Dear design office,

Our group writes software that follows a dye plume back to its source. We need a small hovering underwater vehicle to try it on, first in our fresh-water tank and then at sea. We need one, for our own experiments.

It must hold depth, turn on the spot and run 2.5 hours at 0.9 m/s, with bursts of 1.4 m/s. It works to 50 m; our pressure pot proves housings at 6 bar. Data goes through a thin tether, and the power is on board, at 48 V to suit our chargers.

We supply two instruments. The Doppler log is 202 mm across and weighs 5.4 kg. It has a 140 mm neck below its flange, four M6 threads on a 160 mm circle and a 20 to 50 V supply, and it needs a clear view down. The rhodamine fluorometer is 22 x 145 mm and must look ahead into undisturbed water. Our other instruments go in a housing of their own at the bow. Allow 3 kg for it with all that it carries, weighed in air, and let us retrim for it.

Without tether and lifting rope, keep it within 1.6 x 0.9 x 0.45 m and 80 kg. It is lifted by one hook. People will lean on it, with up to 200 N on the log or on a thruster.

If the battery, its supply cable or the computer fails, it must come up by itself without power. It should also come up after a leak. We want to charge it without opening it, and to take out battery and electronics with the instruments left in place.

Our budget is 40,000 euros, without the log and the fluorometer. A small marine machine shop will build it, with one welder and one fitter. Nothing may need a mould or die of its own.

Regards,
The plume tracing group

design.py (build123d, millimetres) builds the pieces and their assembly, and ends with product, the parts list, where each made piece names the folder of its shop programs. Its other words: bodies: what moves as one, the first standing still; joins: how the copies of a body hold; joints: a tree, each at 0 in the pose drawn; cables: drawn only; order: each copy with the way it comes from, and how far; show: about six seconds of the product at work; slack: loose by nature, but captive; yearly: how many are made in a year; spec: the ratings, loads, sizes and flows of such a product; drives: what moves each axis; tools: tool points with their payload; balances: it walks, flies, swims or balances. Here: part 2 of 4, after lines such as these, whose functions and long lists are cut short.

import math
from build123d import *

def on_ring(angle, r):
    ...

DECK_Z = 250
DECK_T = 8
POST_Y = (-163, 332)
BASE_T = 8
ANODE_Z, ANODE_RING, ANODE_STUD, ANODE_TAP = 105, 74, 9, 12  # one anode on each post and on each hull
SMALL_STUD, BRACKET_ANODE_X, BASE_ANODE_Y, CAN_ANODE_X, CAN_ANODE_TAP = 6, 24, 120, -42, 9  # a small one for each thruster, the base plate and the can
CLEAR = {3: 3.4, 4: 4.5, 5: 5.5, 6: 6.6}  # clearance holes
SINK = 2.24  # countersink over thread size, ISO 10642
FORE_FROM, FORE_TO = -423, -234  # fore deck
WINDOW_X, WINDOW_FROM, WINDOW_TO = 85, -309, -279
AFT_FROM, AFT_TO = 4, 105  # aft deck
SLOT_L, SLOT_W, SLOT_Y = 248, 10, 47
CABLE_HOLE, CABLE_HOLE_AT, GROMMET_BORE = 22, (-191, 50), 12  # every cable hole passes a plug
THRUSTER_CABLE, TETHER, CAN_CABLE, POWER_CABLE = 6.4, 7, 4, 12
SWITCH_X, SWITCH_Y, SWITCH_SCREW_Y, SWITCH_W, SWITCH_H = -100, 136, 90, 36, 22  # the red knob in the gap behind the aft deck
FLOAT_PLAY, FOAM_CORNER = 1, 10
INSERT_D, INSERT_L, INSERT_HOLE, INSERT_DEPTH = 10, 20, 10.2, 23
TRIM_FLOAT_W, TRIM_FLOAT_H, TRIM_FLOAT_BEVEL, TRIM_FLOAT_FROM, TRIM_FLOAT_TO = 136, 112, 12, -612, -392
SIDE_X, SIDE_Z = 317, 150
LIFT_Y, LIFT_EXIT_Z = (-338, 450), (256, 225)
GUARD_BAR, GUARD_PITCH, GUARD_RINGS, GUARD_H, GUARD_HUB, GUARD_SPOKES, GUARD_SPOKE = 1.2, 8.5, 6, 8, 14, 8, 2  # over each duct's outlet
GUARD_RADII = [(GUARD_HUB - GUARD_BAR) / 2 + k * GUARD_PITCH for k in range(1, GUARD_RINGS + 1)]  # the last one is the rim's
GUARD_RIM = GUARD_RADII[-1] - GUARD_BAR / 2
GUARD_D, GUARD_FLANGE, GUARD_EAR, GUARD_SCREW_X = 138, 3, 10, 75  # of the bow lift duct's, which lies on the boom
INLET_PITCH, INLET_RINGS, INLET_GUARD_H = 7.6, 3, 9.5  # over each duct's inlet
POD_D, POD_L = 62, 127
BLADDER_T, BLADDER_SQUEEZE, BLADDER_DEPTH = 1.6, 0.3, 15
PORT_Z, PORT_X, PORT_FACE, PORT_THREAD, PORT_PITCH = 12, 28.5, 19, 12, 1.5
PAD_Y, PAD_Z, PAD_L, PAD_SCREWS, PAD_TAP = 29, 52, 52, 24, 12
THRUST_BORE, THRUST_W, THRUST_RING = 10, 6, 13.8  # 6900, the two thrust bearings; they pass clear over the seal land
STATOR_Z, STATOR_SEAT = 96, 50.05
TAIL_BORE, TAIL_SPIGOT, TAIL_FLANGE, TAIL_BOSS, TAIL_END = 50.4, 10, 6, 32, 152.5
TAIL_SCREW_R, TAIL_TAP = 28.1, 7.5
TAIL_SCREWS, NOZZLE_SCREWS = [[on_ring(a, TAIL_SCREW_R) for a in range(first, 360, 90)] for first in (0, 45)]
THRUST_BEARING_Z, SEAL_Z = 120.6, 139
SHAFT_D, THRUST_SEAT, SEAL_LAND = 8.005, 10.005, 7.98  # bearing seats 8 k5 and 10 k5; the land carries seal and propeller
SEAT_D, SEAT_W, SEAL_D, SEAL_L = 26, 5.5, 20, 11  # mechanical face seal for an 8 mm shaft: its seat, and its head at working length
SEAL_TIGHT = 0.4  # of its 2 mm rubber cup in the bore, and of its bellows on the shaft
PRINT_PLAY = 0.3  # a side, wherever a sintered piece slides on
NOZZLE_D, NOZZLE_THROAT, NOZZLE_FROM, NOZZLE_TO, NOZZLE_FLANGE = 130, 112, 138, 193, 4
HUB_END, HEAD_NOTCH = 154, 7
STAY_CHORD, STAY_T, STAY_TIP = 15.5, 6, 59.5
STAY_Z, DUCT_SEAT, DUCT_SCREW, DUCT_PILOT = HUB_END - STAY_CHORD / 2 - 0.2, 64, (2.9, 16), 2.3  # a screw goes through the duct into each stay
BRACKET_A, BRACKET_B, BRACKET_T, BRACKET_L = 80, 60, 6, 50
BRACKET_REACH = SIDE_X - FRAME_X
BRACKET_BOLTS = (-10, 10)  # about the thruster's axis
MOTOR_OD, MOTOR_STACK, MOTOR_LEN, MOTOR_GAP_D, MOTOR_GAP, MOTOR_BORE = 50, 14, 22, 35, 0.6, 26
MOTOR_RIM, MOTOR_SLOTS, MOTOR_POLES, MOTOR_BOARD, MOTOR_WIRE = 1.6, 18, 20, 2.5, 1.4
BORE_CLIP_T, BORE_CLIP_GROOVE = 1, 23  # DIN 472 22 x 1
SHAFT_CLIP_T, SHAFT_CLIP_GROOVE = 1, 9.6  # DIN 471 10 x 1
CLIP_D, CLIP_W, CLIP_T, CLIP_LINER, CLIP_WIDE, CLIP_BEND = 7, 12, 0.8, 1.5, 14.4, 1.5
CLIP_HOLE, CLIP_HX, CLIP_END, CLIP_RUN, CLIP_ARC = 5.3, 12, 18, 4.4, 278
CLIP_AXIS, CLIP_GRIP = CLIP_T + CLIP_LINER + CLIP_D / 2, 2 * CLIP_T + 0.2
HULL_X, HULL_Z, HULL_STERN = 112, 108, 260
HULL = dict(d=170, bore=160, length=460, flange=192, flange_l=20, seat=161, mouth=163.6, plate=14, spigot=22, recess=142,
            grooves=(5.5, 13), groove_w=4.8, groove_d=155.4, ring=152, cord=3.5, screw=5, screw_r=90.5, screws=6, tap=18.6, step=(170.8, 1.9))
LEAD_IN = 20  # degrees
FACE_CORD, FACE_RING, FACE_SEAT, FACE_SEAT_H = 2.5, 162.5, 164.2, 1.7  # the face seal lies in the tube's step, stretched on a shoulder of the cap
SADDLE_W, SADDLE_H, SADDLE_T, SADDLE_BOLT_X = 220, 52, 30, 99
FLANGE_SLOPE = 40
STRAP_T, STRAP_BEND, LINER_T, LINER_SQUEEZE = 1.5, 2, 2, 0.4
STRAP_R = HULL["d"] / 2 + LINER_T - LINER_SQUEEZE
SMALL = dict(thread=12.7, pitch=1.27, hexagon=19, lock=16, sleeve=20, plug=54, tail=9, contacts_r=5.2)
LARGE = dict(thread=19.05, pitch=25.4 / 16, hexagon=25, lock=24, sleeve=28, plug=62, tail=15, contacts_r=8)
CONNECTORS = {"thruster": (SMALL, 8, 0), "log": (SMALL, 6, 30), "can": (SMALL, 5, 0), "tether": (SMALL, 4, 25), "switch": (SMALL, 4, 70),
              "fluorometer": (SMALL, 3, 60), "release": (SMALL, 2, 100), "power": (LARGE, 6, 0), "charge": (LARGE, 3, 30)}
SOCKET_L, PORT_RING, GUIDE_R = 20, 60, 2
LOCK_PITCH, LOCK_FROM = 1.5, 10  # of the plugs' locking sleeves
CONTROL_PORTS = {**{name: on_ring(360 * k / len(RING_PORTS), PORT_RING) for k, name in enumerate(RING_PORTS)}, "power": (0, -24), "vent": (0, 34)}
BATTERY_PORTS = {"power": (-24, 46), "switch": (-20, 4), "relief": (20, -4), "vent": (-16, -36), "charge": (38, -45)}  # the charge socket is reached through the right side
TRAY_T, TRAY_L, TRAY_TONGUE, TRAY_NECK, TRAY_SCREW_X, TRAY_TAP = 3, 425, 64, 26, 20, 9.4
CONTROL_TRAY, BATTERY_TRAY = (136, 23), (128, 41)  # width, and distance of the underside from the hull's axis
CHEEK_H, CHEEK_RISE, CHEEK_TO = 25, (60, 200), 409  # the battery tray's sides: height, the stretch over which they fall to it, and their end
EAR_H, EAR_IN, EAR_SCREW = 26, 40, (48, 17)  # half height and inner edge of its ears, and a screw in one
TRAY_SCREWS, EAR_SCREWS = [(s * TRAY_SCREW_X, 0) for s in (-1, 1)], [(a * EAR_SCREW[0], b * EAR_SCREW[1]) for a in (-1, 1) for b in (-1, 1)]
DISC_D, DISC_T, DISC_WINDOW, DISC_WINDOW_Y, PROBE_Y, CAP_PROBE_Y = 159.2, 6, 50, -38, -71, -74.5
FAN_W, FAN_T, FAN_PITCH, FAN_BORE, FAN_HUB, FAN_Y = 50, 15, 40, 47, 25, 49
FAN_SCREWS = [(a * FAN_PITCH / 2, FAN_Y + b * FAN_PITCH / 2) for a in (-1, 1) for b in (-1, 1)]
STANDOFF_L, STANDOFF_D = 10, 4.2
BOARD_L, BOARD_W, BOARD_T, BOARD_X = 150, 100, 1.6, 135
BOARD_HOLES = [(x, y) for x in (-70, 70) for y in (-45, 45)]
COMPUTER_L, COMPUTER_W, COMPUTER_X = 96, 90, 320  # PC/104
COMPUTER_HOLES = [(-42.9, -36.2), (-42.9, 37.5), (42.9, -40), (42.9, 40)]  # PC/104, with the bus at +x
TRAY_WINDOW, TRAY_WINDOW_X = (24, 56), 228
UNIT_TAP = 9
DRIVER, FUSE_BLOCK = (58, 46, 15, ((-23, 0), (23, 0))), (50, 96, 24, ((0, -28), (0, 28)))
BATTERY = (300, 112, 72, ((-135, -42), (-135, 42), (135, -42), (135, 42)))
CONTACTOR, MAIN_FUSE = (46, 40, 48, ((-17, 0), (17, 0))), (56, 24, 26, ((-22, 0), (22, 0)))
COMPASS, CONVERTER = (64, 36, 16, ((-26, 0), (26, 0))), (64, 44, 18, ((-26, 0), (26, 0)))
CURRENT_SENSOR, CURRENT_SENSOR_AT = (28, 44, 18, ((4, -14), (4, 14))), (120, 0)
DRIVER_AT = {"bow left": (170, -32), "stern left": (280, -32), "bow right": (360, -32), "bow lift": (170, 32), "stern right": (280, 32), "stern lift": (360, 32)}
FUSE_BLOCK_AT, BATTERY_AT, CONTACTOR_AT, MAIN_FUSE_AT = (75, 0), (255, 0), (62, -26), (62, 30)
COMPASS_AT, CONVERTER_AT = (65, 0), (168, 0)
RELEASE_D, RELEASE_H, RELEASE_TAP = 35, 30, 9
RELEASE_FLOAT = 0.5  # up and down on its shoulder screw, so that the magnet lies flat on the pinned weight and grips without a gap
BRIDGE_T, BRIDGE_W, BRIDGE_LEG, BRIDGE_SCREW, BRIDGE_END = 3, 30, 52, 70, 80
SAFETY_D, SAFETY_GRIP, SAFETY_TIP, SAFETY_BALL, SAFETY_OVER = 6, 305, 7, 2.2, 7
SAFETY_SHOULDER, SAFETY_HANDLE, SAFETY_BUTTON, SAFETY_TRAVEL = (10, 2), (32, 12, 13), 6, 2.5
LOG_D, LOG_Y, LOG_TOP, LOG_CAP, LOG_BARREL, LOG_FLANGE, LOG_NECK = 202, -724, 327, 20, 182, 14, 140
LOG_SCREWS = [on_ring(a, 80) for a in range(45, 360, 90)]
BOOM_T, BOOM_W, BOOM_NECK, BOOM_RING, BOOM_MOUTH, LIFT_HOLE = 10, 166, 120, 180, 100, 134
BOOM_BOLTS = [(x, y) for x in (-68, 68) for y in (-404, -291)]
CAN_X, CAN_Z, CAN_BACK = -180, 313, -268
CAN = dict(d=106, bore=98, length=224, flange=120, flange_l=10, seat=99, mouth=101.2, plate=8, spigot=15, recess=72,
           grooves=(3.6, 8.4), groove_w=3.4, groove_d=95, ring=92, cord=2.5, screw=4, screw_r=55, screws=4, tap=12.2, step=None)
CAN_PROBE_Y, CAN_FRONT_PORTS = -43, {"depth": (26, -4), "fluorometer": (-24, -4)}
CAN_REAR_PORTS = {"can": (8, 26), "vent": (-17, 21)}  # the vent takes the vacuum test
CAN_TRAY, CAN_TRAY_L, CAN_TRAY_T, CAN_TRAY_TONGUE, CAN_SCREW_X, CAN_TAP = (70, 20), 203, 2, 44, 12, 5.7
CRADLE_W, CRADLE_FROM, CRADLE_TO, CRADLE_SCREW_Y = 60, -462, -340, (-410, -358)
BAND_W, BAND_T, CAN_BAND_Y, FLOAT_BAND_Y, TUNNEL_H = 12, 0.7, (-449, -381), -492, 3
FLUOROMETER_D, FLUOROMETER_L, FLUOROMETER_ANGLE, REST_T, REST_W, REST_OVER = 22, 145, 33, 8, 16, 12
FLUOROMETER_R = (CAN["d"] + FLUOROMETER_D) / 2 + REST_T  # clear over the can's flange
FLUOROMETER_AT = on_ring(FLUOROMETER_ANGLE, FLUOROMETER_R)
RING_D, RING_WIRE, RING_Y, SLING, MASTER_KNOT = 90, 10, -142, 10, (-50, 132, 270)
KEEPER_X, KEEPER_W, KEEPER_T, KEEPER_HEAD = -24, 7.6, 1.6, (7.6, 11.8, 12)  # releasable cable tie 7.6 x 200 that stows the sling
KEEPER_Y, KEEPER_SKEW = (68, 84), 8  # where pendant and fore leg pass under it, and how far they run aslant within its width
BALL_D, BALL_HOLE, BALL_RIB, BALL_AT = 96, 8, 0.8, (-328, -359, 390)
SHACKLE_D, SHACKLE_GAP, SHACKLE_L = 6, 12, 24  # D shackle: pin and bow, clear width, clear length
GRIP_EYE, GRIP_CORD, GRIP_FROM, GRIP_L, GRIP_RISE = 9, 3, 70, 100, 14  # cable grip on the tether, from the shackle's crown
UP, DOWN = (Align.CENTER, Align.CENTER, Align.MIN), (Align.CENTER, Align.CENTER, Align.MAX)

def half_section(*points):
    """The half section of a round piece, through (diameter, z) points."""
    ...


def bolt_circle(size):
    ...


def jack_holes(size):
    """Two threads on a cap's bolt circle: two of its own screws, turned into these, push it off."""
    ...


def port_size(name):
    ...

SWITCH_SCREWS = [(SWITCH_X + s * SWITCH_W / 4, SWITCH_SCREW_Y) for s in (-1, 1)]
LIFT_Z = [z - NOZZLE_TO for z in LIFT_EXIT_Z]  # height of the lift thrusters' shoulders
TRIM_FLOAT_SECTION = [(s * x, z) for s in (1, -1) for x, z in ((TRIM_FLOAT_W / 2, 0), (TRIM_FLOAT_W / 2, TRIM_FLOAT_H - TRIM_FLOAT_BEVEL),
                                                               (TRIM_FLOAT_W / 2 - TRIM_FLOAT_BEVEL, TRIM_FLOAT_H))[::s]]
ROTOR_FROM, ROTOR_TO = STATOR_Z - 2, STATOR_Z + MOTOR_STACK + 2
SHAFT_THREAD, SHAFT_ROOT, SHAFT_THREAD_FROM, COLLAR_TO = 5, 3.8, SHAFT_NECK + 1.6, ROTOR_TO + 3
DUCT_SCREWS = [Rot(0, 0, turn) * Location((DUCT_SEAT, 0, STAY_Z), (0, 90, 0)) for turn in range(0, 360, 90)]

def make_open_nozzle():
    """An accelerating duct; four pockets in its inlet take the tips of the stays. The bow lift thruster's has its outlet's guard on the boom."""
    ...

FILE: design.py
def make_nozzle():
    """The same duct in one piece with the guard over its outlet. It goes on after the propeller."""
    with BuildPart() as nozzle:
        add(make_open_nozzle())
        with BuildSketch(Plane.XY.offset(NOZZLE_TO)):
            Circle(GUARD_RIM + 2 * GUARD_SPOKE)
            Circle(GUARD_RIM, mode=Mode.SUBTRACT)
            Circle(GUARD_HUB / 2)
            with PolarLocations((GUARD_RIM + GUARD_SPOKE) / 2, GUARD_SPOKES):
                Rectangle(GUARD_RIM + GUARD_SPOKE, GUARD_SPOKE)
        extrude(amount=GUARD_H)
        with BuildSketch(Plane.XZ):
            with Locations(*[(r, NOZZLE_TO + GUARD_H / 2) for r in GUARD_RADII[:-1]]):
                SlotOverall(GUARD_H - 1, GUARD_BAR, rotation=90)
        revolve(axis=Axis.Z)
        with Locations((0, 0, NOZZLE_TO)):  # clears the shaft's end when someone leans on the guard
            Cylinder(SHAFT_THREAD / 2 + 1.5, 3, align=UP, mode=Mode.SUBTRACT)
    return nozzle.part


def make_nozzle_spider():
    """Four stays on a hub that slides over the tail cap, in one piece with the guard over the duct's inlet."""
    seat = POD_L + TAIL_FLANGE
    radii = [(POD_D - GUARD_BAR) / 2 + k * INLET_PITCH for k in range(1, INLET_RINGS + 1)]
    with BuildPart() as spider:
        revolve(half_section((0, seat), (POD_D, seat), (POD_D, seat + NOZZLE_FLANGE), (49, seat + NOZZLE_FLANGE), (TAIL_BOSS + 4, HUB_END), (0, HUB_END)), Axis.Z)
        for plane in (Plane.YZ, Plane.XZ):
            with BuildSketch(plane):
                with Locations((0, STAY_Z)):
                    Ellipse(STAY_CHORD / 2, STAY_T / 2, rotation=90)
            extrude(amount=STAY_TIP, both=True)
        with BuildSketch(Plane.XZ):  # the guard's rings, which the stays carry
            with Locations(*[(r, seat + 0.5 + INLET_GUARD_H / 2) for r in radii]):
                SlotOverall(INLET_GUARD_H, GUARD_BAR, rotation=90)
        revolve(axis=Axis.Z)
        with BuildSketch(Plane.XY.offset(seat)):  # spokes between the stays, level with the flange, so that the nozzle's screws pass
            with PolarLocations((POD_D / 2 - 1 + radii[-1]) / 2, 4, 45):
                Rectangle(radii[-1] - POD_D / 2 + 1, GUARD_SPOKE)
        extrude(amount=NOZZLE_FLANGE)
        with Locations((0, 0, HUB_END)):
            Hole(TAIL_BOSS / 2 + PRINT_PLAY)
        with Locations(*DUCT_SCREWS):
            Hole(DUCT_PILOT / 2, DUCT_SCREW[1] + 2)
        with Locations(*[(x, y, seat + NOZZLE_FLANGE) for x, y in NOZZLE_SCREWS]):
            Hole(3 / 2 + PRINT_PLAY, NOZZLE_FLANGE)
        with Locations((0, 0, seat)), PolarLocations(TAIL_SCREW_R, len(TAIL_SCREWS)):  # round the heads of the tail cap's screws
            Box(HEAD_NOTCH, HEAD_NOTCH, NOZZLE_FLANGE, align=UP, mode=Mode.SUBTRACT)
    return spider.part


GUARD_SCREWS = [(s * GUARD_SCREW_X, LIFT_Y[0]) for s in (-1, 1)]


def make_lift_guard():
    """Lies on the boom over the bow lift duct, and ends at the white block, which covers the rest. Its gaps of 7.3 pass no rope and no finger.
    Origin: on the duct's axis."""
    radii, rim, front = GUARD_RADII, GUARD_RIM, TRIM_FLOAT_TO + FLOAT_PLAY - LIFT_Y[0]
    with BuildPart() as guard:
        with BuildSketch():
            Circle(GUARD_D / 2)
            SlotCenterToCenter(2 * GUARD_SCREW_X, GUARD_EAR)
            Circle(rim, mode=Mode.SUBTRACT)
        extrude(amount=GUARD_FLANGE)
        with BuildSketch():
            Circle(rim + 2 * GUARD_SPOKE)
            Circle(rim, mode=Mode.SUBTRACT)
            Circle(GUARD_HUB / 2)
            with PolarLocations((rim + GUARD_SPOKE) / 2, GUARD_SPOKES):
                Rectangle(rim + GUARD_SPOKE, GUARD_SPOKE)
            with Locations((0, front)):
                Rectangle(2 * math.sqrt(rim ** 2 - (front + 2 * GUARD_SPOKE) ** 2), 2 * GUARD_SPOKE, align=(Align.CENTER, Align.MIN))
        extrude(amount=GUARD_H)
        with BuildSketch(Plane.XZ):  # round-nosed rings, which lie just under the spokes' faces
            with Locations(*[(r, GUARD_H / 2) for r in radii[:-1]]):
                SlotOverall(GUARD_H - 1, GUARD_BAR, rotation=90)
        revolve(axis=Axis.Z)
        split(bisect_by=Plane.XZ.offset(-front), keep=Keep.BOTTOM)
        with Locations(*[(x, 0) for x, _ in GUARD_SCREWS]):
            Hole(CLEAR[4] / 2)
    return guard.part


BRACKET_HOLES = [PAD_Y + BRACKET_T + b for b in BRACKET_BOLTS]
BRACKET_ANODE = Location((BRACKET_ANODE_X, BRACKET_T, 0), (-90, 0, 0))


def make_bracket():
    """A length of angle 80 x 60 x 6. Its seat and the pod's flat are left bare and greased, so that its anode protects the pod. Origin: its heel."""
    with BuildPart() as bracket:
        with BuildSketch():
            Rectangle(BRACKET_A, BRACKET_T, align=Align.MIN)
            Rectangle(BRACKET_T, BRACKET_B, align=Align.MIN)
        extrude(amount=BRACKET_L / 2, both=True)
        with Locations(*[Location((BRACKET_REACH, 0, s * PAD_SCREWS / 2), (90, 0, 0)) for s in (-1, 1)]):
            CounterSinkHole(CLEAR[5] / 2, SINK * 5 / 2, BRACKET_T, 90)
        with Locations(*[Location((BRACKET_T, y, 0), (0, 90, 0)) for y in BRACKET_HOLES]):
            Hole(CLEAR[6] / 2, BRACKET_T)
        with Locations(BRACKET_ANODE):  # M5
            Hole(5 / 2, BRACKET_T)
    return bracket.part


# ================================================================ pressure housings: the two hulls and the sensor can
def housing_tube(s):
    """Turned from thick tube, which leaves a flange at each end. Seal bores H8, each with a lead-in."""
    slope, seat_l = (s["flange"] - s["d"]) / 2 / math.tan(math.radians(FLANGE_SLOPE)), s["spigot"] + 2
    step, lead = [(s["step"][0], 0), s["step"]] if s["step"] else [], round((s["mouth"] - s["seat"]) / 2 / math.tan(math.radians(LEAD_IN)), 1)
    floor = s["step"][1] if step else 0
    mouth = step + [(s["mouth"], floor), (s["seat"], floor + lead)]
    outside = [(s["flange"] - 1, 0), (s["flange"], 0.5), (s["flange"], s["flange_l"]), (s["d"], s["flange_l"] + slope)]
    inside = mouth + [(s["seat"], seat_l), (s["bore"], seat_l + 1)]
    far = lambda points: [(d, s["length"] - z) for d, z in points]
    with BuildPart() as tube:
        revolve(half_section(*outside, *far(outside)[::-1], *far(inside), *inside[::-1]), Axis.Z)
        for z, align in ((0, UP), (s["length"], DOWN)):
            with Locations(*[(x, y, z) for x, y in bolt_circle(s)]):
                Cylinder(s["screw"] / 2, s["tap"], align=align, mode=Mode.SUBTRACT)
    return tube.part


def housing_cap(s, ports, tray=None, anode=None):
    """A plate with a spigot that carries two O-rings. Its screws catch before the first O-ring does, and draw it in; their seats are bare, so that
    one anode serves caps and tube. Origin: the face that meets the tube; the spigot points to +z."""
    spigot = s["seat"] - 0.1
    root = [(FACE_SEAT, 0), (FACE_SEAT, FACE_SEAT_H - 0.3), (FACE_SEAT - 0.6, FACE_SEAT_H), (spigot, FACE_SEAT_H)] if s["step"] else [(spigot, 0)]
    grooves = [p for z in s["grooves"] for p in ((spigot, z), (s["groove_d"], z), (s["groove_d"], z + s["groove_w"]), (spigot, z + s["groove_w"]))]
    with BuildPart() as cap:
        revolve(half_section((0, -s["plate"]), (s["flange"] - 2, -s["plate"]), (s["flange"], 1 - s["plate"]), (s["flange"], -0.5), (s["flange"] - 1, 0), *root, *grooves,
                             (spigot, s["spigot"] - 1.5), (spigot - 1.2, s["spigot"]), (s["recess"] + 1, s["spigot"]), (s["recess"], s["spigot"] - 0.5), (s["recess"], 0), (0, 0)), Axis.Z)
        with Locations(*bolt_circle(s)):
            Hole(CLEAR[s["screw"]] / 2)
        with Locations(*jack_holes(s)):
            Hole(s["screw"] / 2)
        for name, at in ports.items():
            with Locations(at):
                Hole(port_size(name)["thread"] / 2)
        if tray:
            places, thread, depth = tray
            with Locations(*places):
                Hole(thread / 2, depth)
        if anode:  # blind, over the spigot
            x, thread, depth = anode
            with Locations((x, 0, -s["plate"])):
                Cylinder(thread / 2, depth, align=UP, mode=Mode.SUBTRACT)
    return cap.part


CAN_TRAY_SCREWS = [(s * CAN_SCREW_X, 0) for s in (-1, 1)]
CONTROL_TRAY_HOLES, BATTERY_TRAY_HOLES, CAN_TRAY_HOLES = (TRAY_SCREWS, 4, TRAY_TAP), (EAR_SCREWS, 4, TRAY_TAP), (CAN_TRAY_SCREWS, 3, CAN_TAP)
HULL_ANODE_HOLE, CAN_ANODE_HOLE = (ANODE_RING, 6, ANODE_TAP), (CAN_ANODE_X, 5, CAN_ANODE_TAP)


def make_hull_tube():
    return housing_tube(HULL)


def make_blind_cap():
    return housing_cap(HULL, {}, anode=HULL_ANODE_HOLE)


def make_control_cap():
    return housing_cap(HULL, CONTROL_PORTS, CONTROL_TRAY_HOLES)


def make_battery_cap():
    return housing_cap(HULL, BATTERY_PORTS, BATTERY_TRAY_HOLES)


def make_can_tube():
    return housing_tube(CAN)


def make_can_rear_cap():
    return housing_cap(CAN, CAN_REAR_PORTS, CAN_TRAY_HOLES, CAN_ANODE_HOLE)


def make_can_front_cap():
    return housing_cap(CAN, CAN_FRONT_PORTS)


SADDLE_TOP = BASE_T + SADDLE_H - HULL_Z  # from the hull's axis


def make_saddle():  # origin on the hull's axis
    with BuildPart() as saddle:
        with BuildSketch():
            with Locations((0, SADDLE_TOP)):
                Rectangle(SADDLE_W, SADDLE_H, align=(Align.CENTER, Align.MAX))
            Circle(HULL["d"] / 2, mode=Mode.SUBTRACT)
        extrude(amount=SADDLE_T / 2, both=True)
        with Locations(*[Location((s * SADDLE_BOLT_X, SADDLE_TOP, 0), (-90, 0, 0)) for s in (-1, 1)]):
            Hole(CLEAR[6] / 2)
    return saddle.part


def make_hull_strap():  # origin on the hull's axis
    r, ear, foot = STRAP_R, SADDLE_W / 2, SADDLE_TOP
    with BuildPart() as strap:
        with BuildSketch() as side:
            with BuildLine():
                Polyline((r, 0), (r, foot), (ear, foot), (ear, foot + STRAP_T), (r + STRAP_T, foot + STRAP_T), (r + STRAP_T, 0))
                mirror(about=Plane.YZ)
                CenterArc((0, 0), r, 0, 180)
                CenterArc((0, 0), r + STRAP_T, 0, 180)
            make_face()
            for x, radius in ((r + STRAP_T, STRAP_BEND), (r, STRAP_BEND + STRAP_T)):
                fillet([v for v in side.vertices() if abs(abs(v.X) - x) < 0.01 and v.Y < foot + STRAP_T + 0.01], radius)
        extrude(amount=SADDLE_T / 2, both=True)
        with Locations(*[Location((s * SADDLE_BOLT_X, SADDLE_TOP, 0), (-90, 0, 0)) for s in (-1, 1)]):
            Hole(CLEAR[6] / 2)
    return strap.part


def holes_of(unit, *places):
    return [(x + a, y + b) for x, y in places for a, b in unit[3]]


STANDOFFS = [(BOARD_X + x, y) for x, y in BOARD_HOLES] + [(COMPUTER_X + x, -y) for x, y in COMPUTER_HOLES]
CONTROL_SCREWS = holes_of(DRIVER, *DRIVER_AT.values()) + holes_of(FUSE_BLOCK, FUSE_BLOCK_AT) + holes_of(CURRENT_SENSOR, CURRENT_SENSOR_AT)
BATTERY_SCREWS = holes_of(BATTERY, BATTERY_AT) + holes_of(CONTACTOR, CONTACTOR_AT) + holes_of(MAIN_FUSE, MAIN_FUSE_AT)
CAN_SCREWS = holes_of(COMPASS, COMPASS_AT) + holes_of(CONVERTER, CONVERTER_AT)
FLANGE_OVER = 10  # of a tray's flange, past its screws


def tray(width, drop, screws, length=TRAY_L, t=TRAY_T, tongue=TRAY_TONGUE, ends=((TRAY_SCREW_X, CLEAR[4]),) * 2, standoffs=(), window=None):
    """A shelf along x with a tongue bent up at the cap's end and, in the control hull, at the far end too. ends: place and size of each tongue's holes."""
    with BuildPart() as shelf:
        with BuildSketch(Plane.XZ) as side:
            Rectangle(length, t, align=Align.MIN)
            with Locations(*[(x, 0) for x in (0, length - t)[:len(ends)]]):
                Rectangle(t, drop + FLANGE_OVER, align=Align.MIN)
            for z, radius, places in ((t, t, (t, length - t)), (0, 2 * t, (0, length))):
                fillet([v for v in side.vertices() if abs(v.Y - z) < 0.01 and any(abs(v.X - x) < 0.01 for x in places[:len(ends)])], radius)
        extrude(amount=tongue / 2, both=True)
        with BuildSketch():
            with Locations((TRAY_NECK, 0)):
                RectangleRounded(length - TRAY_NECK - (TRAY_NECK - 10) * (len(ends) - 1), width, 4, align=(Align.MIN, Align.CENTER))
        extrude(amount=t)
        with Locations(*screws):
            Hole(CLEAR[3] / 2)
        if standoffs:
            with Locations(*standoffs):
                Hole(STANDOFF_D / 2)
        if window:
            with BuildSketch():
                with Locations((TRAY_WINDOW_X, 0)):
                    RectangleRounded(*window, 8)
            extrude(amount=t, mode=Mode.SUBTRACT)
        for x, (y, d) in zip((t, length), ends):
            with Locations(*[Location((x, s * y, drop), (0, 90, 0)) for s in (-1, 1)]):
                Hole(d / 2, t)
    return shelf.part


def make_control_tray():
    return tray(*CONTROL_TRAY, CONTROL_SCREWS, standoffs=STANDOFFS, window=TRAY_WINDOW)


def make_battery_tray():
    """A channel whose sides rise toward the cap and end in ears, so that the cap can carry the battery out of its hull."""
    (width, drop), t = BATTERY_TRAY, TRAY_T
    half, top = width / 2, drop + EAR_H

    def angle(*corners):
        """A strip with one bend, through its six corners: the first is the bend's outside, the fourth its inside."""
        face = Face(Wire.make_polygon(corners))
        for corner, radius in ((corners[3], t), (corners[0], 2 * t)):
            face = face.fillet_2d(radius, [face.vertices().sort_by_distance(corner)[0]])
        return face

    with BuildPart() as channel:
        extrude(Plane.YZ.offset(TRAY_NECK) * angle((half, 0), (half, top), (half - t, top), (half - t, t), (0, t), (0, 0)), CHEEK_TO - TRAY_NECK, dir=(1, 0, 0))
        extrude(Plane.XY.offset(drop - EAR_H) * angle((0, half), (0, EAR_IN), (t, EAR_IN), (t, half - t), (TRAY_NECK, half - t), (TRAY_NECK, half)), 2 * EAR_H, dir=(0, 0, 1))
        with BuildSketch(Plane.XZ):
            Polygon((CHEEK_RISE[0], top), (CHEEK_RISE[1], CHEEK_H), (CHEEK_TO, CHEEK_H), (CHEEK_TO, top), align=None)
        extrude(amount=-half, mode=Mode.SUBTRACT)
        mirror(about=Plane.XZ)
        end, tongue = TRAY_L, drop + FLANGE_OVER
        extrude(Plane.XZ * angle((end, 0), (end, tongue), (end - t, tongue), (end - t, t), (CHEEK_TO, t), (CHEEK_TO, 0)), TRAY_TONGUE / 2, both=True)
        with Locations(*BATTERY_SCREWS):
            Hole(CLEAR[3] / 2)
        with Locations(*[Location((x, y, drop + z), (0, 90, 0)) for x, places in ((t, EAR_SCREWS), (end, TRAY_SCREWS)) for y, z in places]):
            Hole(CLEAR[4] / 2, t)
    return channel.part


def make_can_tray():
    return tray(*CAN_TRAY, CAN_SCREWS, CAN_TRAY_L, CAN_TRAY_T, CAN_TRAY_TONGUE, ((CAN_SCREW_X, CLEAR[3]),))


def make_tray_disc():
    """Carries a tray's far end on the tube's bore. The fan's air goes round through its window, which is also the handhold."""
    with BuildPart() as disc:
        Cylinder(DISC_D / 2, DISC_T, align=UP)
        for y, d in ((DISC_WINDOW_Y, DISC_WINDOW), (FAN_Y, FAN_BORE)):
            with Locations((0, y)):
                Hole(d / 2)
        with Locations(*TRAY_SCREWS, *FAN_SCREWS):
            Hole(CLEAR[4] / 2)
        with Locations((0, PROBE_Y)):
            Hole(CLEAR[3] / 2)
    return disc.part


def make_interface_board():
    """Makes 24 V, 12 V and 5 V, drives the thruster drivers, the contactor and the release, and reads leak probes, current and pitch."""
    with BuildPart() as board:
        Box(BOARD_L, BOARD_W, BOARD_T, align=UP)
        with Locations(*BOARD_HOLES):
            Hole(3.2 / 2)
    return board.part


# ================================================================ bow mounts
def make_log_boom():
    """A fork round the bow lift thruster that ends in a ring under the Doppler log."""
    with BuildPart() as boom:
        with BuildSketch() as plan:
            Polygon((BOOM_W / 2, WINDOW_TO), (-BOOM_W / 2, WINDOW_TO), (-BOOM_W / 2, FORE_FROM), (-BOOM_NECK / 2, FORE_FROM - 30), (-BOOM_NECK / 2, LOG_Y),
                    (BOOM_NECK / 2, LOG_Y), (BOOM_NECK / 2, FORE_FROM - 30), (BOOM_W / 2, FORE_FROM), align=None)
            fillet(plan.vertices().group_by(Axis.Y)[-1], 4)
            with Locations((0, LOG_Y)):
                Circle(BOOM_RING / 2)
                Circle(LOG_NECK / 2 + 0.5, mode=Mode.SUBTRACT)
            with Locations((0, LIFT_Y[0])):
                Circle(LIFT_HOLE / 2, mode=Mode.SUBTRACT)
                Rectangle(BOOM_MOUTH, LIFT_HOLE, align=(Align.CENTER, Align.MIN), mode=Mode.SUBTRACT)
        extrude(amount=BOOM_T)
        with Locations(*[(x, LOG_Y + y) for x, y in LOG_SCREWS]):
            Hole(CLEAR[6] / 2)
        with Locations(*[(x, y, BOOM_T) for x, y in BOOM_BOLTS]):
            CounterSinkHole(CLEAR[6] / 2, SINK * 6 / 2, BOOM_T, 90)
        with Locations(*GUARD_SCREWS):  # M4
            Hole(4 / 2)
    return boom.part


CRADLE_SEAT = 4.5  # under the heads of its screws


def make_can_cradle():
    """The can lies in it, and the two band clamps pass under it."""
    with BuildPart() as cradle:
        with BuildSketch(Plane.XZ.offset(-CRADLE_TO)):
            Rectangle(CRADLE_W, 18, align=(Align.CENTER, Align.MIN))
            with Locations((0, CAN_Z - DECK_Z)):
                Circle(CAN["d"] / 2, mode=Mode.SUBTRACT)
        extrude(amount=CRADLE_TO - CRADLE_FROM)
        with Locations(*[(0, y) for y in CAN_BAND_Y]):
            Box(CRADLE_W, BAND_W + 2, TUNNEL_H, align=UP, mode=Mode.SUBTRACT)
        with Locations(*[(0, y, CRADLE_SEAT) for y in CRADLE_SCREW_Y]):
            Hole(CLEAR[5] / 2)
            Cylinder(5, 12, align=UP, mode=Mode.SUBTRACT)
    return cradle.part


def make_sensor_rest():
    """Lies between can and fluorometer, under both band clamps. Origin: on the can's axis."""
    with BuildPart() as rest:
        with BuildSketch():
            with Locations((CAN["d"] / 2 + REST_T / 2, 0)):
                Rectangle(REST_T + 5, REST_W)
            Circle(CAN["d"] / 2, mode=Mode.SUBTRACT)
            with Locations((FLUOROMETER_R, 0)):
                Circle(FLUOROMETER_D / 2, mode=Mode.SUBTRACT)
        extrude(amount=(CAN_BAND_Y[1] - CAN_BAND_Y[0]) / 2 + REST_OVER, both=True)
    return rest.part


# ================================================================ bought parts
def make_screw(kind, m, length):
    """ISO 4762 (cap), ISO 7380 (button) or ISO 10642 (sunk), with its hexagon socket."""
    tip = [(0, -length), (0.8 * m, -length), (m, 0.1 * m - length)]
    head, key = {"cap": ({3: 5.5, 4: 7, 5: 8.5, 6: 10}[m], 0.8 * m), "button": ({3: 5.7, 4: 7.6, 5: 9.5, 6: 10.5}[m], 0.62 * m), "sunk": (SINK * m, 0.62 * m)}[kind]
    top = {"cap": m, "button": 0.55 * m, "sunk": 0}[kind]
    crown = {"cap": [(m, 0), (head, 0), (head, 0.9 * m), (0.9 * head, m)], "button": [(m, 0), (head, 0), (head, 0.08 * m), (0.8 * head, 0.35 * m), (0.8 * m, top)],
             "sunk": [(m, (m - head) / 2), (head, 0)]}[kind]
    with BuildPart() as screw:
        revolve(half_section(*tip, *crown, (0, top)), Axis.Z)
        with BuildSketch(Plane.XY.offset(top)):
            RegularPolygon(key / 2, 6, major_radius=False)
        extrude(amount=-0.4 * m, mode=Mode.SUBTRACT)
    return screw.part


def make_tapping_screw(d, length):
    """With a pan head and a cross recess."""
    with BuildPart() as screw:
        revolve(half_section((0, -length), (0.2 * d, -length), (d, 0.8 * d - length), (d, 0), (1.9 * d, 0), (1.9 * d, 0.48 * d), (1.24 * d, 0.83 * d), (0, 0.83 * d)), Axis.Z)
        with Locations((0, 0, 0.83 * d)):
            for turn in (0, 90):
                Box(d, 0.2 * d, 0.4 * d, rotation=(0, 0, turn), align=DOWN, mode=Mode.SUBTRACT)
    return screw.part


def make_lock_nut(m):
    """ISO 10511."""
    flats, body, height = {4: (7, 3.2, 5), 5: (8, 4.7, 6.2), 6: (10, 5.2, 7)}[m]
    with BuildPart() as nut:
        with BuildSketch():
            RegularPolygon(flats / 2, 6, major_radius=False)
        extrude(amount=body)
        with Locations((0, 0, body)):
            Cone(0.47 * flats, 0.4 * flats, height - body, align=UP)
        Hole(m / 2)
    return nut.part


def make_grommet(panel, hole=CABLE_HOLE, bore=GROMMET_BORE):
    """Laid round the cable and pushed in with its tapered lip first. Its slit is left out"""
    with BuildPart() as grommet:
        revolve(half_section((bore, -2), (hole - 1, -2), (hole + 1.6, 0), (hole, 0), (hole, panel), (hole + 5, panel), (hole + 3, panel + 2), (bore, panel + 2)), Axis.Z)
    return grommet.part


def make_clip_band():
    r, b = CLIP_AXIS - CLIP_T / 2, CLIP_BEND + CLIP_T / 2  # to the middle of the band: the loop, the upper leg's bend
    upper = CLIP_GRIP - CLIP_T / 2
    fall = math.degrees(math.asin((CLIP_AXIS - upper - b) / (r + b)))
    x = on_ring(fall, r + b)[0]
    with BuildPart() as band:
        with BuildLine(Plane.XZ) as path:
            Line((CLIP_END, CLIP_T / 2), (0, CLIP_T / 2))
            CenterArc((0, CLIP_AXIS), r, -90, -270 - fall)
            CenterArc((x, upper + b), b, 180 - fall, 90 + fall)
            Line((x, upper), (CLIP_END, upper))
        with BuildSketch(Plane(origin=(CLIP_END, 0, CLIP_T / 2), x_dir=(0, 1, 0), z_dir=(-1, 0, 0))):
            Rectangle(CLIP_W, CLIP_T)
        sweep(path=path.line)
        with Locations((CLIP_HX, 0)):
            Hole(CLIP_HOLE / 2)
        fillet(band.edges().filter_by(Axis.Z).group_by(Axis.X)[-1], 0.4 * CLIP_W)
    return band.part


def make_clip_liner():
    with BuildPart() as liner:
        with BuildSketch(Plane.YZ) as channel:  # grips the band's edges
            with Locations((0, CLIP_LINER / 2)):
                Rectangle(CLIP_WIDE, 2 * CLIP_T + CLIP_LINER)
            with Locations((0, CLIP_T / 2)):
                Rectangle(CLIP_W + 0.1, CLIP_T + 0.1, mode=Mode.SUBTRACT)
            with Locations((0, -0.5)):
                Rectangle(CLIP_W - 4, 1.2, mode=Mode.SUBTRACT)
        extrude(amount=CLIP_RUN)
        revolve(channel.sketch, axis=Axis((0, 0, CLIP_AXIS), (0, 1, 0)), revolution_arc=CLIP_ARC)
        split(bisect_by=Plane.XY)  # the bolt presses the lips flat
    return liner.part


def make_strap_liner():
    """Keeps the stainless strap off the aluminium hull, and is squeezed by it."""
    with BuildPart() as liner:
        Cylinder(STRAP_R, SADDLE_T - 4)
        Hole(STRAP_R - LINER_T)
        split(bisect_by=Plane.XZ, keep=Keep.BOTTOM)
    return liner.part


def make_sleeve(outer, bore, length):
    """Washers, standoffs, pins and bearing rings, from z = 0 up. A bearing's outer ring includes its balls"""
    with BuildPart() as sleeve:
        Cylinder(outer / 2, length, align=UP)
        if bore:
            Hole(bore / 2)
    return sleeve.part


def make_o_ring(bore, cord):
    """Drawn as it sits, stretched to that bore."""
    with BuildPart() as ring:
        Torus((bore + cord) / 2, cord / 2)
    return ring.part


def make_motor_stack():
    with BuildPart() as stack:
        Cylinder(MOTOR_OD / 2, MOTOR_STACK, align=UP)
        Hole(MOTOR_GAP_D / 2)
        with PolarLocations(MOTOR_GAP_D / 2, MOTOR_SLOTS):
            Box(2.4, 1.2, MOTOR_STACK, align=UP, mode=Mode.SUBTRACT)  # slot mouths between the teeth
    return stack.part


WINDING_H, WINDING_OUT, WINDING_IN = (MOTOR_LEN - MOTOR_STACK) / 2, MOTOR_OD / 2 - MOTOR_RIM, MOTOR_GAP_D / 2 + 1.3
WINDING_R = (WINDING_OUT + WINDING_IN) / 2


def make_motor_windings():
    with BuildPart() as windings:
        with Locations((0, 0, -WINDING_H), (0, 0, MOTOR_STACK)):
            Cylinder(WINDING_OUT, WINDING_H, align=UP)
        Hole(WINDING_IN)
        ends = windings.edges().filter_by(GeomType.CIRCLE).group_by(Axis.Z)
        chamfer(ends[0] + ends[-1], WINDING_H * 0.3)
    return windings.part


def make_motor_rotor():
    outer = MOTOR_GAP_D / 2 - MOTOR_GAP
    with BuildPart() as rotor:
        with Locations((0, 0, MOTOR_STACK / 2)):
            Cylinder(outer, ROTOR_TO - ROTOR_FROM)
            Hole(MOTOR_BORE / 2)
            with PolarLocations(outer, MOTOR_POLES):
                Box((outer - MOTOR_BORE / 2) * 1.1, 0.5, ROTOR_TO - ROTOR_FROM, mode=Mode.SUBTRACT)  # between the magnets
    return rotor.part


def make_motor_leads():
    """The three phase leads, and the board with three Hall sensors."""
    top = MOTOR_STACK + WINDING_H
    with BuildPart() as leads:
        with Locations((0, 0, top)):
            Cylinder(WINDING_R + 2, 1.2, align=UP)
            Hole(MOTOR_GAP_D / 2 + 0.4)
            Box(MOTOR_OD, MOTOR_OD, 9, align=(Align.MAX, Align.CENTER, Align.CENTER), mode=Mode.SUBTRACT)
            with Locations(*[on_ring(180 + (k + 0.5) * 360 / MOTOR_SLOTS, WINDING_R) for k in (-1, 0, 1)]):
                Cylinder(MOTOR_WIRE / 2, 15, align=UP)
            with Locations((WINDING_R, 0)):
                Box(1.2, 6.8, MOTOR_BOARD, align=UP)
        for k in (-1, 0, 1):
            with Locations(Rot(0, 0, k * 240 / MOTOR_POLES) * Pos(MOTOR_GAP_D / 2 + 0.65, 0, MOTOR_STACK + 0.2)):
                Box(1, 2.8, WINDING_H + 0.8, align=UP)
    return leads.part


def make_seal_seat():
    """The ceramic ring in its rubber cup; the lapped face lies at +z."""
    with BuildPart() as seat:
        revolve(half_section((10, 0), (SEAT_D - 1, 0), (SEAT_D + SEAL_TIGHT, 1), (SEAT_D + SEAL_TIGHT, SEAT_W - 0.5), (SEAT_D - 4, SEAT_W - 0.5), (SEAT_D - 4, SEAT_W), (10, SEAT_W)), Axis.Z)
    return seat.part


def make_shaft_seal():
    """The head that turns with the shaft, in the sea: carbon ring on z = 0, and bellows and spring as one"""
    with BuildPart() as head:
        revolve(half_section((11, 0), (15, 0), (15, 1.5), (SEAL_D, 1.5), (SEAL_D, SEAL_L - 0.8), (SEAL_D - 1.6, SEAL_L), (SEAL_LAND - SEAL_TIGHT, SEAL_L), (SEAL_LAND - SEAL_TIGHT, 5), (11, 4)), Axis.Z)
    return head.part


def make_bore_circlip():
    outer = BORE_CLIP_GROOVE / 2
    with BuildPart() as ring:
        with BuildSketch():
            Circle(outer)
            with Locations((0, -0.5)):
                Circle(outer - 2, mode=Mode.SUBTRACT)
            with Locations((-4.5, -8.1), (4.5, -8.1)):  # lugs, with the pliers' holes
                Circle(2)
                Circle(1, mode=Mode.SUBTRACT)
            Rectangle(5.1, 2 * outer, align=(Align.CENTER, Align.MAX), mode=Mode.SUBTRACT)
        extrude(amount=BORE_CLIP_T)
    return ring.part

def make_shaft_circlip():
    inner = SHAFT_CLIP_GROOVE / 2
    with BuildPart() as ring:
        with BuildSketch():
            with Locations((0, 0.4)):
                Circle(inner + 1.4)
            with Locations((-2.7, -5.2), (2.7, -5.2)):  # lugs, with the pliers' holes
                Rectangle(3, 3.4)
            Circle(inner, mode=Mode.SUBTRACT)
            Rectangle(2.4, 10, align=(Align.CENTER, Align.MAX), mode=Mode.SUBTRACT)
            with Locations((-2.7, -5.7), (2.7, -5.7)):
                Circle(0.75, mode=Mode.SUBTRACT)
        extrude(amount=SHAFT_CLIP_T)
    return ring.part


def make_bladder():
    """A top-hat diaphragm; its rim lies under z = 0. From flat it gives 17 ml inward and takes 10 ml or more outward."""
    with BuildPart() as bladder:
        revolve(half_section((53, 0), (53, -BLADDER_T), (40, -BLADDER_T), (36, BLADDER_DEPTH - 1), (0, BLADDER_DEPTH - 1), (0, BLADDER_DEPTH), (38, BLADDER_DEPTH), (42, 0)), Axis.Z)
    return bladder.part


GLAND_L, GLAND_STEM, VENT_STEM = 18, 6, 12  # the pods' ports carry no pressure difference, and take the short stem


def make_gland():
    with BuildPart() as gland:
        revolve(half_section((0, -GLAND_STEM), (PORT_THREAD, -GLAND_STEM), (PORT_THREAD, 0), (13.5, 0), (13.5, GLAND_L - 4), (9, GLAND_L), (0, GLAND_L)), Axis.Z)
        with BuildSketch():
            RegularPolygon(7.5, 6, major_radius=False)
        extrude(amount=7)
        Hole(THRUSTER_CABLE / 2 + 0.1)
    return gland.part


def make_port_plug(stem):
    with BuildPart() as plug:
        revolve(half_section((0, -stem), (PORT_THREAD - 1.6, -stem), (PORT_THREAD, 0.8 - stem), (PORT_THREAD, 0), (17, 0), (17, 2), (16, 2.5), (0, 2.5)), Axis.Z)
        with BuildSketch(Plane.XY.offset(2.5)):
            RegularPolygon(3, 6, major_radius=False)
        extrude(amount=-5, mode=Mode.SUBTRACT)
    return plug.part


SOCKET_STEM = 12


def port_fitting(shell, *outline):
    """A fitting with that shell's stem and hexagon, which seats on z = 0."""
    d = shell["thread"]
    with BuildPart() as fitting:
        revolve(half_section((0, -SOCKET_STEM), (d - 1.6, -SOCKET_STEM), (d, 0.8 - SOCKET_STEM), (d, 0), *outline), Axis.Z)
        with BuildSketch():
            RegularPolygon(shell["hexagon"] / 2, 6, major_radius=False)
        extrude(amount=7)
    return fitting.part


def pins_of(kind):
    """Place and radius of a connector's contacts and of its guide pin."""
    shell, count, key = CONNECTORS[kind]
    return [(on_ring(360 * k / count, shell["contacts_r"]), shell["contacts_r"] / 5) for k in range(count)] + [(on_ring(key, GUIDE_R), 1.2)]


def make_socket(kind):
    shell = CONNECTORS[kind][0]
    with BuildPart() as socket:
        add(port_fitting(shell, (shell["lock"], 0), (shell["lock"], SOCKET_L), (0, SOCKET_L)))
        for at, r in pins_of(kind):
            with Locations((*at, SOCKET_L)):
                Hole(r + 0.1, 8)
    return socket.part


def make_plug(kind):
    """A moulded plug with its locking sleeve. Origin: the socket's seat."""
    shell = CONNECTORS[kind][0]
    bore, sleeve, end = shell["lock"], shell["sleeve"], shell["plug"]
    with BuildPart() as plug:
        revolve(half_section((bore, LOCK_FROM), (sleeve, LOCK_FROM), (sleeve, 34), (sleeve - 5, 36), (shell["tail"], end), (0, end), (0, SOCKET_L), (bore, SOCKET_L)), Axis.Z)
        for at, r in pins_of(kind):
            with Locations((*at, SOCKET_L)):
                Cylinder(r, 7, align=DOWN)
    return plug.part


def make_depth_sensor():
    return port_fitting(SMALL, (17, 0), (17, 38), (14, 42), (5, 42), (5, 39), (0, 39))


def make_relief_valve():
    """Its poppet, drawn shut, lifts at 0.35 bar and passes 15 litres of gas a second; the sea presses it onto its seat."""
    with BuildPart() as valve:
        add(port_fitting(LARGE, (24, 0), (24, 26), (21, 28), (0, 28)))
        with Locations((0, 0, 6)):
            Cylinder(12 / 2, SOCKET_STEM + 6, align=DOWN, mode=Mode.SUBTRACT)
        with Locations((0, 0, 16)):
            for turn in ((90, 0, 0), (0, 90, 0)):
                Box(8, 8, 30, rotation=turn, mode=Mode.SUBTRACT)
    return valve.part


SWITCH_TAP = 10


def make_magnetic_switch():
    """Two reed contacts in a potted block, which hangs under the aft deck. Origin: under the knob."""
    reach = SWITCH_Y - SWITCH_SCREW_Y
    with BuildPart() as switch:
        with BuildSketch():
            with Locations((0, (8 - reach) / 2)):
                RectangleRounded(SWITCH_W, reach + 28, 5)
        extrude(amount=-SWITCH_H)
        Hole(14 / 2, 14)
        with Locations(*[(x - SWITCH_X, -reach) for x, _ in SWITCH_SCREWS]):
            Hole(6 / 2, SWITCH_TAP)
    return switch.part


def make_switch_knob():
    """Holds the magnet. Pulled out, it stops the vehicle."""
    with BuildPart() as knob:
        revolve(half_section((0, -12), (13.8, -12), (13.8, 0), (18, 0), (18, 12), (28, 15), (28, 20), (24, 22), (0, 22)), Axis.Z)
    return knob.part


def make_release_magnet():
    with BuildPart() as magnet:
        Cylinder(RELEASE_D / 2, RELEASE_H, align=DOWN)
        chamfer(magnet.edges().filter_by(GeomType.CIRCLE), 1)
        Hole(5 / 2, RELEASE_TAP)
    return magnet.part


def make_shoulder_screw():
    """Shoulder 6, thread M5. Origin: the step that seats on the magnet."""
    shoulder, length = BRIDGE_T + 2 * RELEASE_FLOAT, RELEASE_TAP - 1
    with BuildPart() as screw:
        revolve(half_section((0, -length), (4, -length), (5, 0.5 - length), (5, 0), (6, 0), (6, shoulder), (10, shoulder), (10, shoulder + 4), (9, shoulder + 4.5), (0, shoulder + 4.5)), Axis.Z)
        with BuildSketch(Plane.XY.offset(shoulder + 4.5)):
            RegularPolygon(3 / 2, 6, major_radius=False)
        extrude(amount=-2.5, mode=Mode.SUBTRACT)
    return screw.part


def make_safety_pin():
    """Drawn locked, with its balls out. Origin: under its shoulder."""
    (shoulder, neck), ball = SAFETY_SHOULDER, (SAFETY_OVER - SAFETY_BALL) / 2
    with BuildPart() as pin:
        Cylinder(SAFETY_D / 2, SAFETY_GRIP + SAFETY_TIP, align=DOWN)
        chamfer(pin.edges().sort_by(Axis.Z)[0], 0.15 * SAFETY_D)
        Cylinder(shoulder / 2, neck, align=UP)
        Cylinder(SAFETY_D / 2, neck + SAFETY_HANDLE[2] / 2, align=UP)  # the stem, fast in the handle
        with Locations(*[(s * ball, 0, -SAFETY_GRIP - SAFETY_BALL / 2) for s in (-1, 1)]):
            Sphere(SAFETY_BALL / 2)
    return pin.part


def make_safety_pin_handle():
    """Handle and button are drawn as one"""
    (length, width, height), neck = SAFETY_HANDLE, SAFETY_SHOULDER[1]
    with BuildPart() as handle:
        with BuildSketch(Plane.XY.offset(neck)):
            SlotOverall(length, width)
        extrude(amount=height)
        fillet(handle.edges().group_by(Axis.Z)[0] + handle.edges().group_by(Axis.Z)[-1], 1.5)
        with Locations((0, 0, neck)):
            Cylinder(SAFETY_D / 2, height / 2, align=UP, mode=Mode.SUBTRACT)
        with Locations((0, 0, neck + height)):
            Cylinder(SAFETY_BUTTON / 2, SAFETY_TRAVEL + 1, align=UP)
        fillet(handle.edges().sort_by(Axis.Z)[-1], 0.6)
    return handle.part


def make_fan():
    """Blows toward -z. Frame and rotor are drawn as one"""
    with BuildPart() as fan:
        with BuildSketch():
            RectangleRounded(FAN_W, FAN_W, 4)
            Circle(FAN_BORE / 2, mode=Mode.SUBTRACT)
            with GridLocations(FAN_PITCH, FAN_PITCH, 2, 2):
                Circle(4.3 / 2, mode=Mode.SUBTRACT)
        extrude(amount=FAN_T)
        Cylinder(FAN_HUB / 2, FAN_T - 0.5, align=UP)
        with PolarLocations((FAN_BORE + FAN_HUB) / 4, 3):
            Box((FAN_BORE - FAN_HUB) / 2 + 2, 3, 2, align=UP)
        with Locations((0, 0, FAN_T / 2 + 1)), PolarLocations((FAN_BORE + FAN_HUB) / 4 - 2.5, 7):
            Box((FAN_BORE - FAN_HUB) / 2 + 1, 12, 1, rotation=(45, 0, 0))
    return fan.part


SHACKLE_LEG, SHACKLE_CROWN = (SHACKLE_GAP + SHACKLE_D) / 2, SHACKLE_L + SHACKLE_D  # to the middle of the bar


def make_shackle():
    """Its pin lies along z, and is screwed into the lower eye; the bow points to +x."""
    bend = SHACKLE_CROWN - SHACKLE_LEG
    with BuildPart() as bow:
        with BuildLine(Plane.XZ) as path:
            Line((0, SHACKLE_LEG), (bend, SHACKLE_LEG))
            ThreePointArc((bend, SHACKLE_LEG), (SHACKLE_CROWN, 0), (bend, -SHACKLE_LEG))
            Line((bend, -SHACKLE_LEG), (0, -SHACKLE_LEG))
        with BuildSketch(Plane.YZ):
            with Locations((0, SHACKLE_LEG)):
                Circle(SHACKLE_D / 2 - 0.1)
        sweep(path=path.line)
        with Locations((0, 0, -SHACKLE_LEG), (0, 0, SHACKLE_LEG)):
            Cylinder(SHACKLE_D, SHACKLE_D)
        Hole(SHACKLE_D / 2)
        Cylinder(SHACKLE_D / 2 + 0.2, 2 * SHACKLE_LEG, align=UP, mode=Mode.SUBTRACT)
    return bow.part


def make_shackle_pin():
    top = SHACKLE_LEG + SHACKLE_D / 2
    with BuildPart() as pin:
        revolve(half_section((0, -top), (SHACKLE_D - 1.2, -top), (SHACKLE_D, 0.6 - top), (SHACKLE_D, top), (SHACKLE_D + 3, top), (SHACKLE_D + 3, top + 1.5), (0, top + 1.5)), Axis.Z)
        with Locations(Location((0, 0, top + 5), (90, 0, 0))):  # thumb piece, with an eye for the mousing wire
            Cylinder(4.5, 3)
            Cylinder(1.2, 3, mode=Mode.SUBTRACT)
    return pin.part


def make_tether_grip():
    """A braided sleeve that draws tight on the tether, with two legs and an eye that is spliced round the shackle's bow. Origin: the shackle's crown; the tether runs along +x."""
    ring, sleeve = (GRIP_EYE + GRIP_CORD) / 2, TETHER + 2 * GRIP_CORD
    centre = (GRIP_EYE - SHACKLE_D) / 2
    with BuildPart() as grip:
        with Locations((centre, 0)):
            Torus(ring, GRIP_CORD / 2)
        with BuildSketch():
            for s in (-1, 1):
                leg = [(centre + ring - 1, 0.4), (30, 7), (55, 7), (GRIP_FROM + 2, TETHER / 2 + 0.4)]
                Polygon(*[(x, s * y) for x, y in leg + [(x, y + 2.2) for x, y in leg[::-1]]][::s], align=None)
        extrude(amount=1, both=True)
        with Locations(Location((GRIP_FROM, 0, 0), (0, 90, 0))):
            Cone(sleeve / 2, TETHER / 2 + 1, GRIP_L, align=UP)
            Cylinder(TETHER / 2, GRIP_L, align=UP, mode=Mode.SUBTRACT)
    return grip.part


def make_fluorometer():
    """Its optics lie in the hollow at +z; the cable leaves at z = 0."""
    with BuildPart() as sensor:
        revolve(half_section((0, 0), (12, 0), (FLUOROMETER_D, 8), (FLUOROMETER_D, FLUOROMETER_L), (16, FLUOROMETER_L), (8, FLUOROMETER_L - 5), (0, FLUOROMETER_L - 5)), Axis.Z)
    return sensor.part


def make_unit(length, width, height, holes):
    """An electrical unit with a terminal ledge at its -x end, and M3 holes in its base."""
    with BuildPart() as unit:
        Box(length, width, height, align=UP)
        fillet(unit.edges().filter_by(Axis.Z), 2)
        with Locations((-length / 2, 0, height)):
            Box(16, width, 8, mode=Mode.SUBTRACT)
        with Locations(*[(4 - length / 2, k * width / 5, height - 4) for k in (-1.5, -0.5, 0.5, 1.5)]):
            Cylinder(2, 2, align=UP)
        with Locations(*holes):
            Cylinder(3 / 2, UNIT_TAP, align=UP, mode=Mode.SUBTRACT)
    return unit.part


def make_computer():
    """A PC/104 processor card with its bus connector, heat sink and headers."""
    with BuildPart() as card:
        Box(COMPUTER_L, COMPUTER_W, BOARD_T, align=UP)
        with Locations(*COMPUTER_HOLES):
            Hole(3.2 / 2)
        with Locations((38, 0, BOARD_T)):
            Box(10, 68, 11, align=UP)
        with Locations((-42, 0, BOARD_T)):
            Box(8, 56, 8, align=UP)
        with Locations((0, 0, BOARD_T)):
            Box(44, 44, 4, align=UP)
            with GridLocations(1, 6, 1, 8):
                Box(44, 2, 16, align=UP)
    return card.part


def make_leak_probe():
    with BuildPart() as probe:
        Box(20, 8, 6, align=UP)
        Hole(3 / 2)
    return probe.part


def make_insert():
    with BuildPart() as insert:
        Cylinder(INSERT_D / 2, INSERT_L, align=DOWN)
        Hole(6 / 2)
    return insert.part


def make_anode(d, height, thread, stud):
    with BuildPart() as anode:
        Cone(d / 2, d / 2 - 2, height, align=UP)
        Cylinder(thread / 2, stud, align=DOWN)
    return anode.part


LOG_SEAT = DECK_Z + BOOM_T  # the log's pieces stand on this height
LOG_H = LOG_TOP - LOG_SEAT
LOG_ANODE_X, LOG_VENT_Y, LOG_SOCKET_Y = 49, -42, 40


def make_log_head():
    """Flange and transducer head, with four faces at 30 degrees."""
    with BuildPart() as head:
        Cylinder(LOG_D / 2, LOG_FLANGE, align=UP)
        chamfer(head.edges().filter_by(GeomType.CIRCLE), 1.5)
        Cylinder(LOG_NECK / 2, 62, align=DOWN)
        for turn in range(45, 360, 90):
            with Locations(Rot(0, 0, turn) * Pos(38, 0, -42) * Rot(0, -30, 0)):
                Box(160, 160, 60, align=DOWN, mode=Mode.SUBTRACT)
                Cylinder(24, 1.5, align=UP, mode=Mode.SUBTRACT)
        with Locations(*LOG_SCREWS):  # M6
            Cylinder(6 / 2, 12, align=UP, mode=Mode.SUBTRACT)
    return head.part


def make_log_barrel():
    top, middle = LOG_H - LOG_CAP, (LOG_FLANGE + LOG_H - LOG_CAP) / 2
    with BuildPart() as barrel:
        revolve(half_section((0, LOG_FLANGE), (LOG_BARREL, LOG_FLANGE), (LOG_BARREL, middle - 4), (LOG_D - 4, middle - 4), (LOG_D - 4, middle + 2),
                             (LOG_BARREL, middle + 2), (LOG_BARREL, top), (0, top)), Axis.Z)
    return barrel.part


def make_log_cap():
    with BuildPart() as cap:
        with Locations((0, 0, LOG_H)):
            Cylinder(LOG_D / 2, LOG_CAP, align=DOWN)
            fillet(cap.edges().filter_by(GeomType.CIRCLE), 3)
            with PolarLocations(68, 4, 20):
                Hole(4, 8)
    return cap.part


def make_log_anodes():
    with BuildPart() as anodes:
        with Locations((-LOG_ANODE_X, 0, LOG_H), (LOG_ANODE_X, 0, LOG_H)):
            Cone(12, 10, 5, align=UP)
    return anodes.part


def make_log_bolts():
    """The heads of the bolts that hold the barrel on the transducer head."""
    with BuildPart() as bolts:
        with BuildSketch(Plane.XY.offset(LOG_FLANGE)):
            with PolarLocations((LOG_D + LOG_BARREL) / 4 - 0.5, 4, 12):
                RegularPolygon(3.8, 6, major_radius=False, rotation=30)
        extrude(amount=7)
    return bolts.part


LOG_PLUG_L, LOG_PLUG_Z, LOG_PLUG_WAY = 52, 10, 48


def make_log_fittings():
    """The cap over its second connector, and the right-angle plug of its cable."""
    with BuildPart() as fittings:
        with Locations((0, LOG_VENT_Y, LOG_H)):
            Cylinder(17, 6, align=UP)
            Cylinder(8, 14, align=UP)
        with Locations((0, LOG_SOCKET_Y, LOG_H)):
            Cylinder(12, 2 * LOG_PLUG_Z, align=UP)
        with Locations(Pos(0, LOG_SOCKET_Y, LOG_H + LOG_PLUG_Z) * Rot(0, 0, LOG_PLUG_WAY) * Rot(0, 90, 0)):
            Cone(9, 5, LOG_PLUG_L, align=UP)
    return fittings.part


def taut_band(corners, thickness):
    """The section of a band that is drawn tight round circles (x, y, radius), listed anticlockwise."""
    def loop(grow):
        ends = []
        for (x0, y0, r0), (x1, y1, r1) in zip(corners, corners[1:] + corners[:1]):
            a = math.atan2(y1 - y0, x1 - x0) - math.acos((r0 - r1) / math.hypot(x1 - x0, y1 - y0))
            ends.append([Vector(x + (r + grow) * math.cos(a), y + (r + grow) * math.sin(a)) for x, y, r in ((x0, y0, r0), (x1, y1, r1))])
        lines = [Edge.make_line(a, b) for a, b in ends]
        return Face(Wire(lines + [Edge.make_tangent_arc(a @ 1, a % 1, b @ 0) for a, b in zip(lines, lines[1:] + lines[:1])]))

    return loop(thickness) - loop(0)


def make_sling_keeper():
    """Goes down the aft deck's slot and round its rear edge, over pendant and fore leg; the master knot can't pass it. Its x is the vehicle's y, its y the height over the deck."""
    slot, rope = SLOT_Y + SLOT_W / 2, SLING / 2 + 0.2
    corners = [(slot, 0, 0.02), (slot, -DECK_T, 0.02), (AFT_TO, -DECK_T, 0.02), (AFT_TO, 0, 0.02), (KEEPER_Y[1] + KEEPER_SKEW, rope, rope), (KEEPER_Y[0] - KEEPER_SKEW, rope, rope)]
    with BuildPart() as tie:
        extrude(taut_band(corners, KEEPER_T), amount=KEEPER_W / 2, both=True)
        with Locations((AFT_TO + KEEPER_T / 2, -DECK_T / 2)):  # the head with its release tab, in the gap behind the deck
            Box(*KEEPER_HEAD, align=(Align.MIN, Align.CENTER, Align.CENTER))
    return tie.part


def make_band_clamp(corners, screw_at):
    """A worm-drive band; its screw housing sits on top."""
    with BuildPart() as band:
        extrude(taut_band(corners, BAND_T), amount=BAND_W / 2, both=True)
        with Locations(Pos(screw_at[0], screw_at[1] + 0.2, 0)):
            Box(18, BAND_W, 7, align=(Align.CENTER, Align.MIN, Align.CENTER), rotation=(0, 0, 0))
            with Locations(Location((9, 5, 0), (0, 90, 0))):
                Cylinder(3.5, 8, align=UP)
    return band.part


def make_can_band():
    low, half = DECK_Z + TUNNEL_H - CAN_Z + 0.2, CRADLE_W / 2 - 0.2
    return make_band_clamp([(-half, low, 0.3), (half, low, 0.3), (0, 0, CAN["d"] / 2), (*FLUOROMETER_AT, FLUOROMETER_D / 2), (0, 0, CAN["d"] / 2)], (0, CAN["d"] / 2 + 0.2))


def make_float_band():
    corners = [(-BOOM_NECK / 2, -BOOM_T), (BOOM_NECK / 2, -BOOM_T), *TRIM_FLOAT_SECTION]
    return make_band_clamp([(x, y, 0.02) for x, y in corners], (-10, TRIM_FLOAT_H))


def make_ball_float():
    """Ribbed from pole to pole. Threaded on the tether before its plug is moulded on, and kept between two whippings."""
    with BuildPart() as rib:
        with BuildSketch(Plane.XZ):
            Circle(BALL_D / 2)
            Circle(BALL_D / 2 - 3 * BALL_RIB, mode=Mode.SUBTRACT)
            Rectangle(BALL_D, 0.96 * BALL_D, align=(Align.MIN, Align.CENTER), mode=Mode.INTERSECT)
        extrude(amount=BALL_RIB, both=True)
    with BuildPart() as ball:
        Sphere(BALL_D / 2 - BALL_RIB)
        with PolarLocations(0, 12, 15):
            add(rib.part)
        Hole(BALL_HOLE / 2)
    return ball.part


# ================================================================ places
def frame_at(origin, x_dir, z_dir):
    return Plane(origin, x_dir, z_dir).location


# Each thruster: its place, the side of its own x on which the frame lies, and its propeller's hand
THRUSTERS = {
    "bow left": (frame_at((-SIDE_X, POST_Y[0] - PAD_Z, SIDE_Z), (-1, 0, 0), (0, 1, 0)), -1, -1),
    "bow right": (frame_at((SIDE_X, POST_Y[0] - PAD_Z, SIDE_Z), (-1, 0, 0), (0, 1, 0)), 1, 1),
    "stern left": (frame_at((-SIDE_X, POST_Y[1] - PAD_Z, SIDE_Z), (1, 0, 0), (0, 1, 0)), 1, 1),
    "stern right": (frame_at((SIDE_X, POST_Y[1] - PAD_Z, SIDE_Z), (1, 0, 0), (0, 1, 0)), -1, -1),
    "bow lift": (frame_at((0, LIFT_Y[0], LIFT_Z[0]), (0, -1, 0), (0, 0, 1)), -1, 1),
    "stern lift": (frame_at((0, LIFT_Y[1], LIFT_Z[1]), (0, 1, 0), (0, 0, 1)), -1, -1),
}
PODS = [place for place, _, _ in THRUSTERS.values()]
BRACKETS = [place * Pos(side * BRACKET_REACH, PAD_Y + BRACKET_T, PAD_Z) * (Rot(0, 0, 180) if side > 0 else Rot(180, 0, 0)) for place, side, _ in THRUSTERS.values()]
FLIP, TURN = Rot(180, 0, 0), Rot(0, 180, 0)
STATOR = Pos(0, 0, STATOR_Z + MOTOR_STACK) * FLIP
THRUST_BEARINGS_Z = (THRUST_BEARING_Z, THRUST_BEARING_Z + THRUST_W)
CONTROL_HULL, BATTERY_HULL = [frame_at((s * HULL_X, HULL_STERN, HULL_Z), (1, 0, 0), (0, -1, 0)) for s in (-1, 1)]
HULLS = [CONTROL_HULL, BATTERY_HULL]
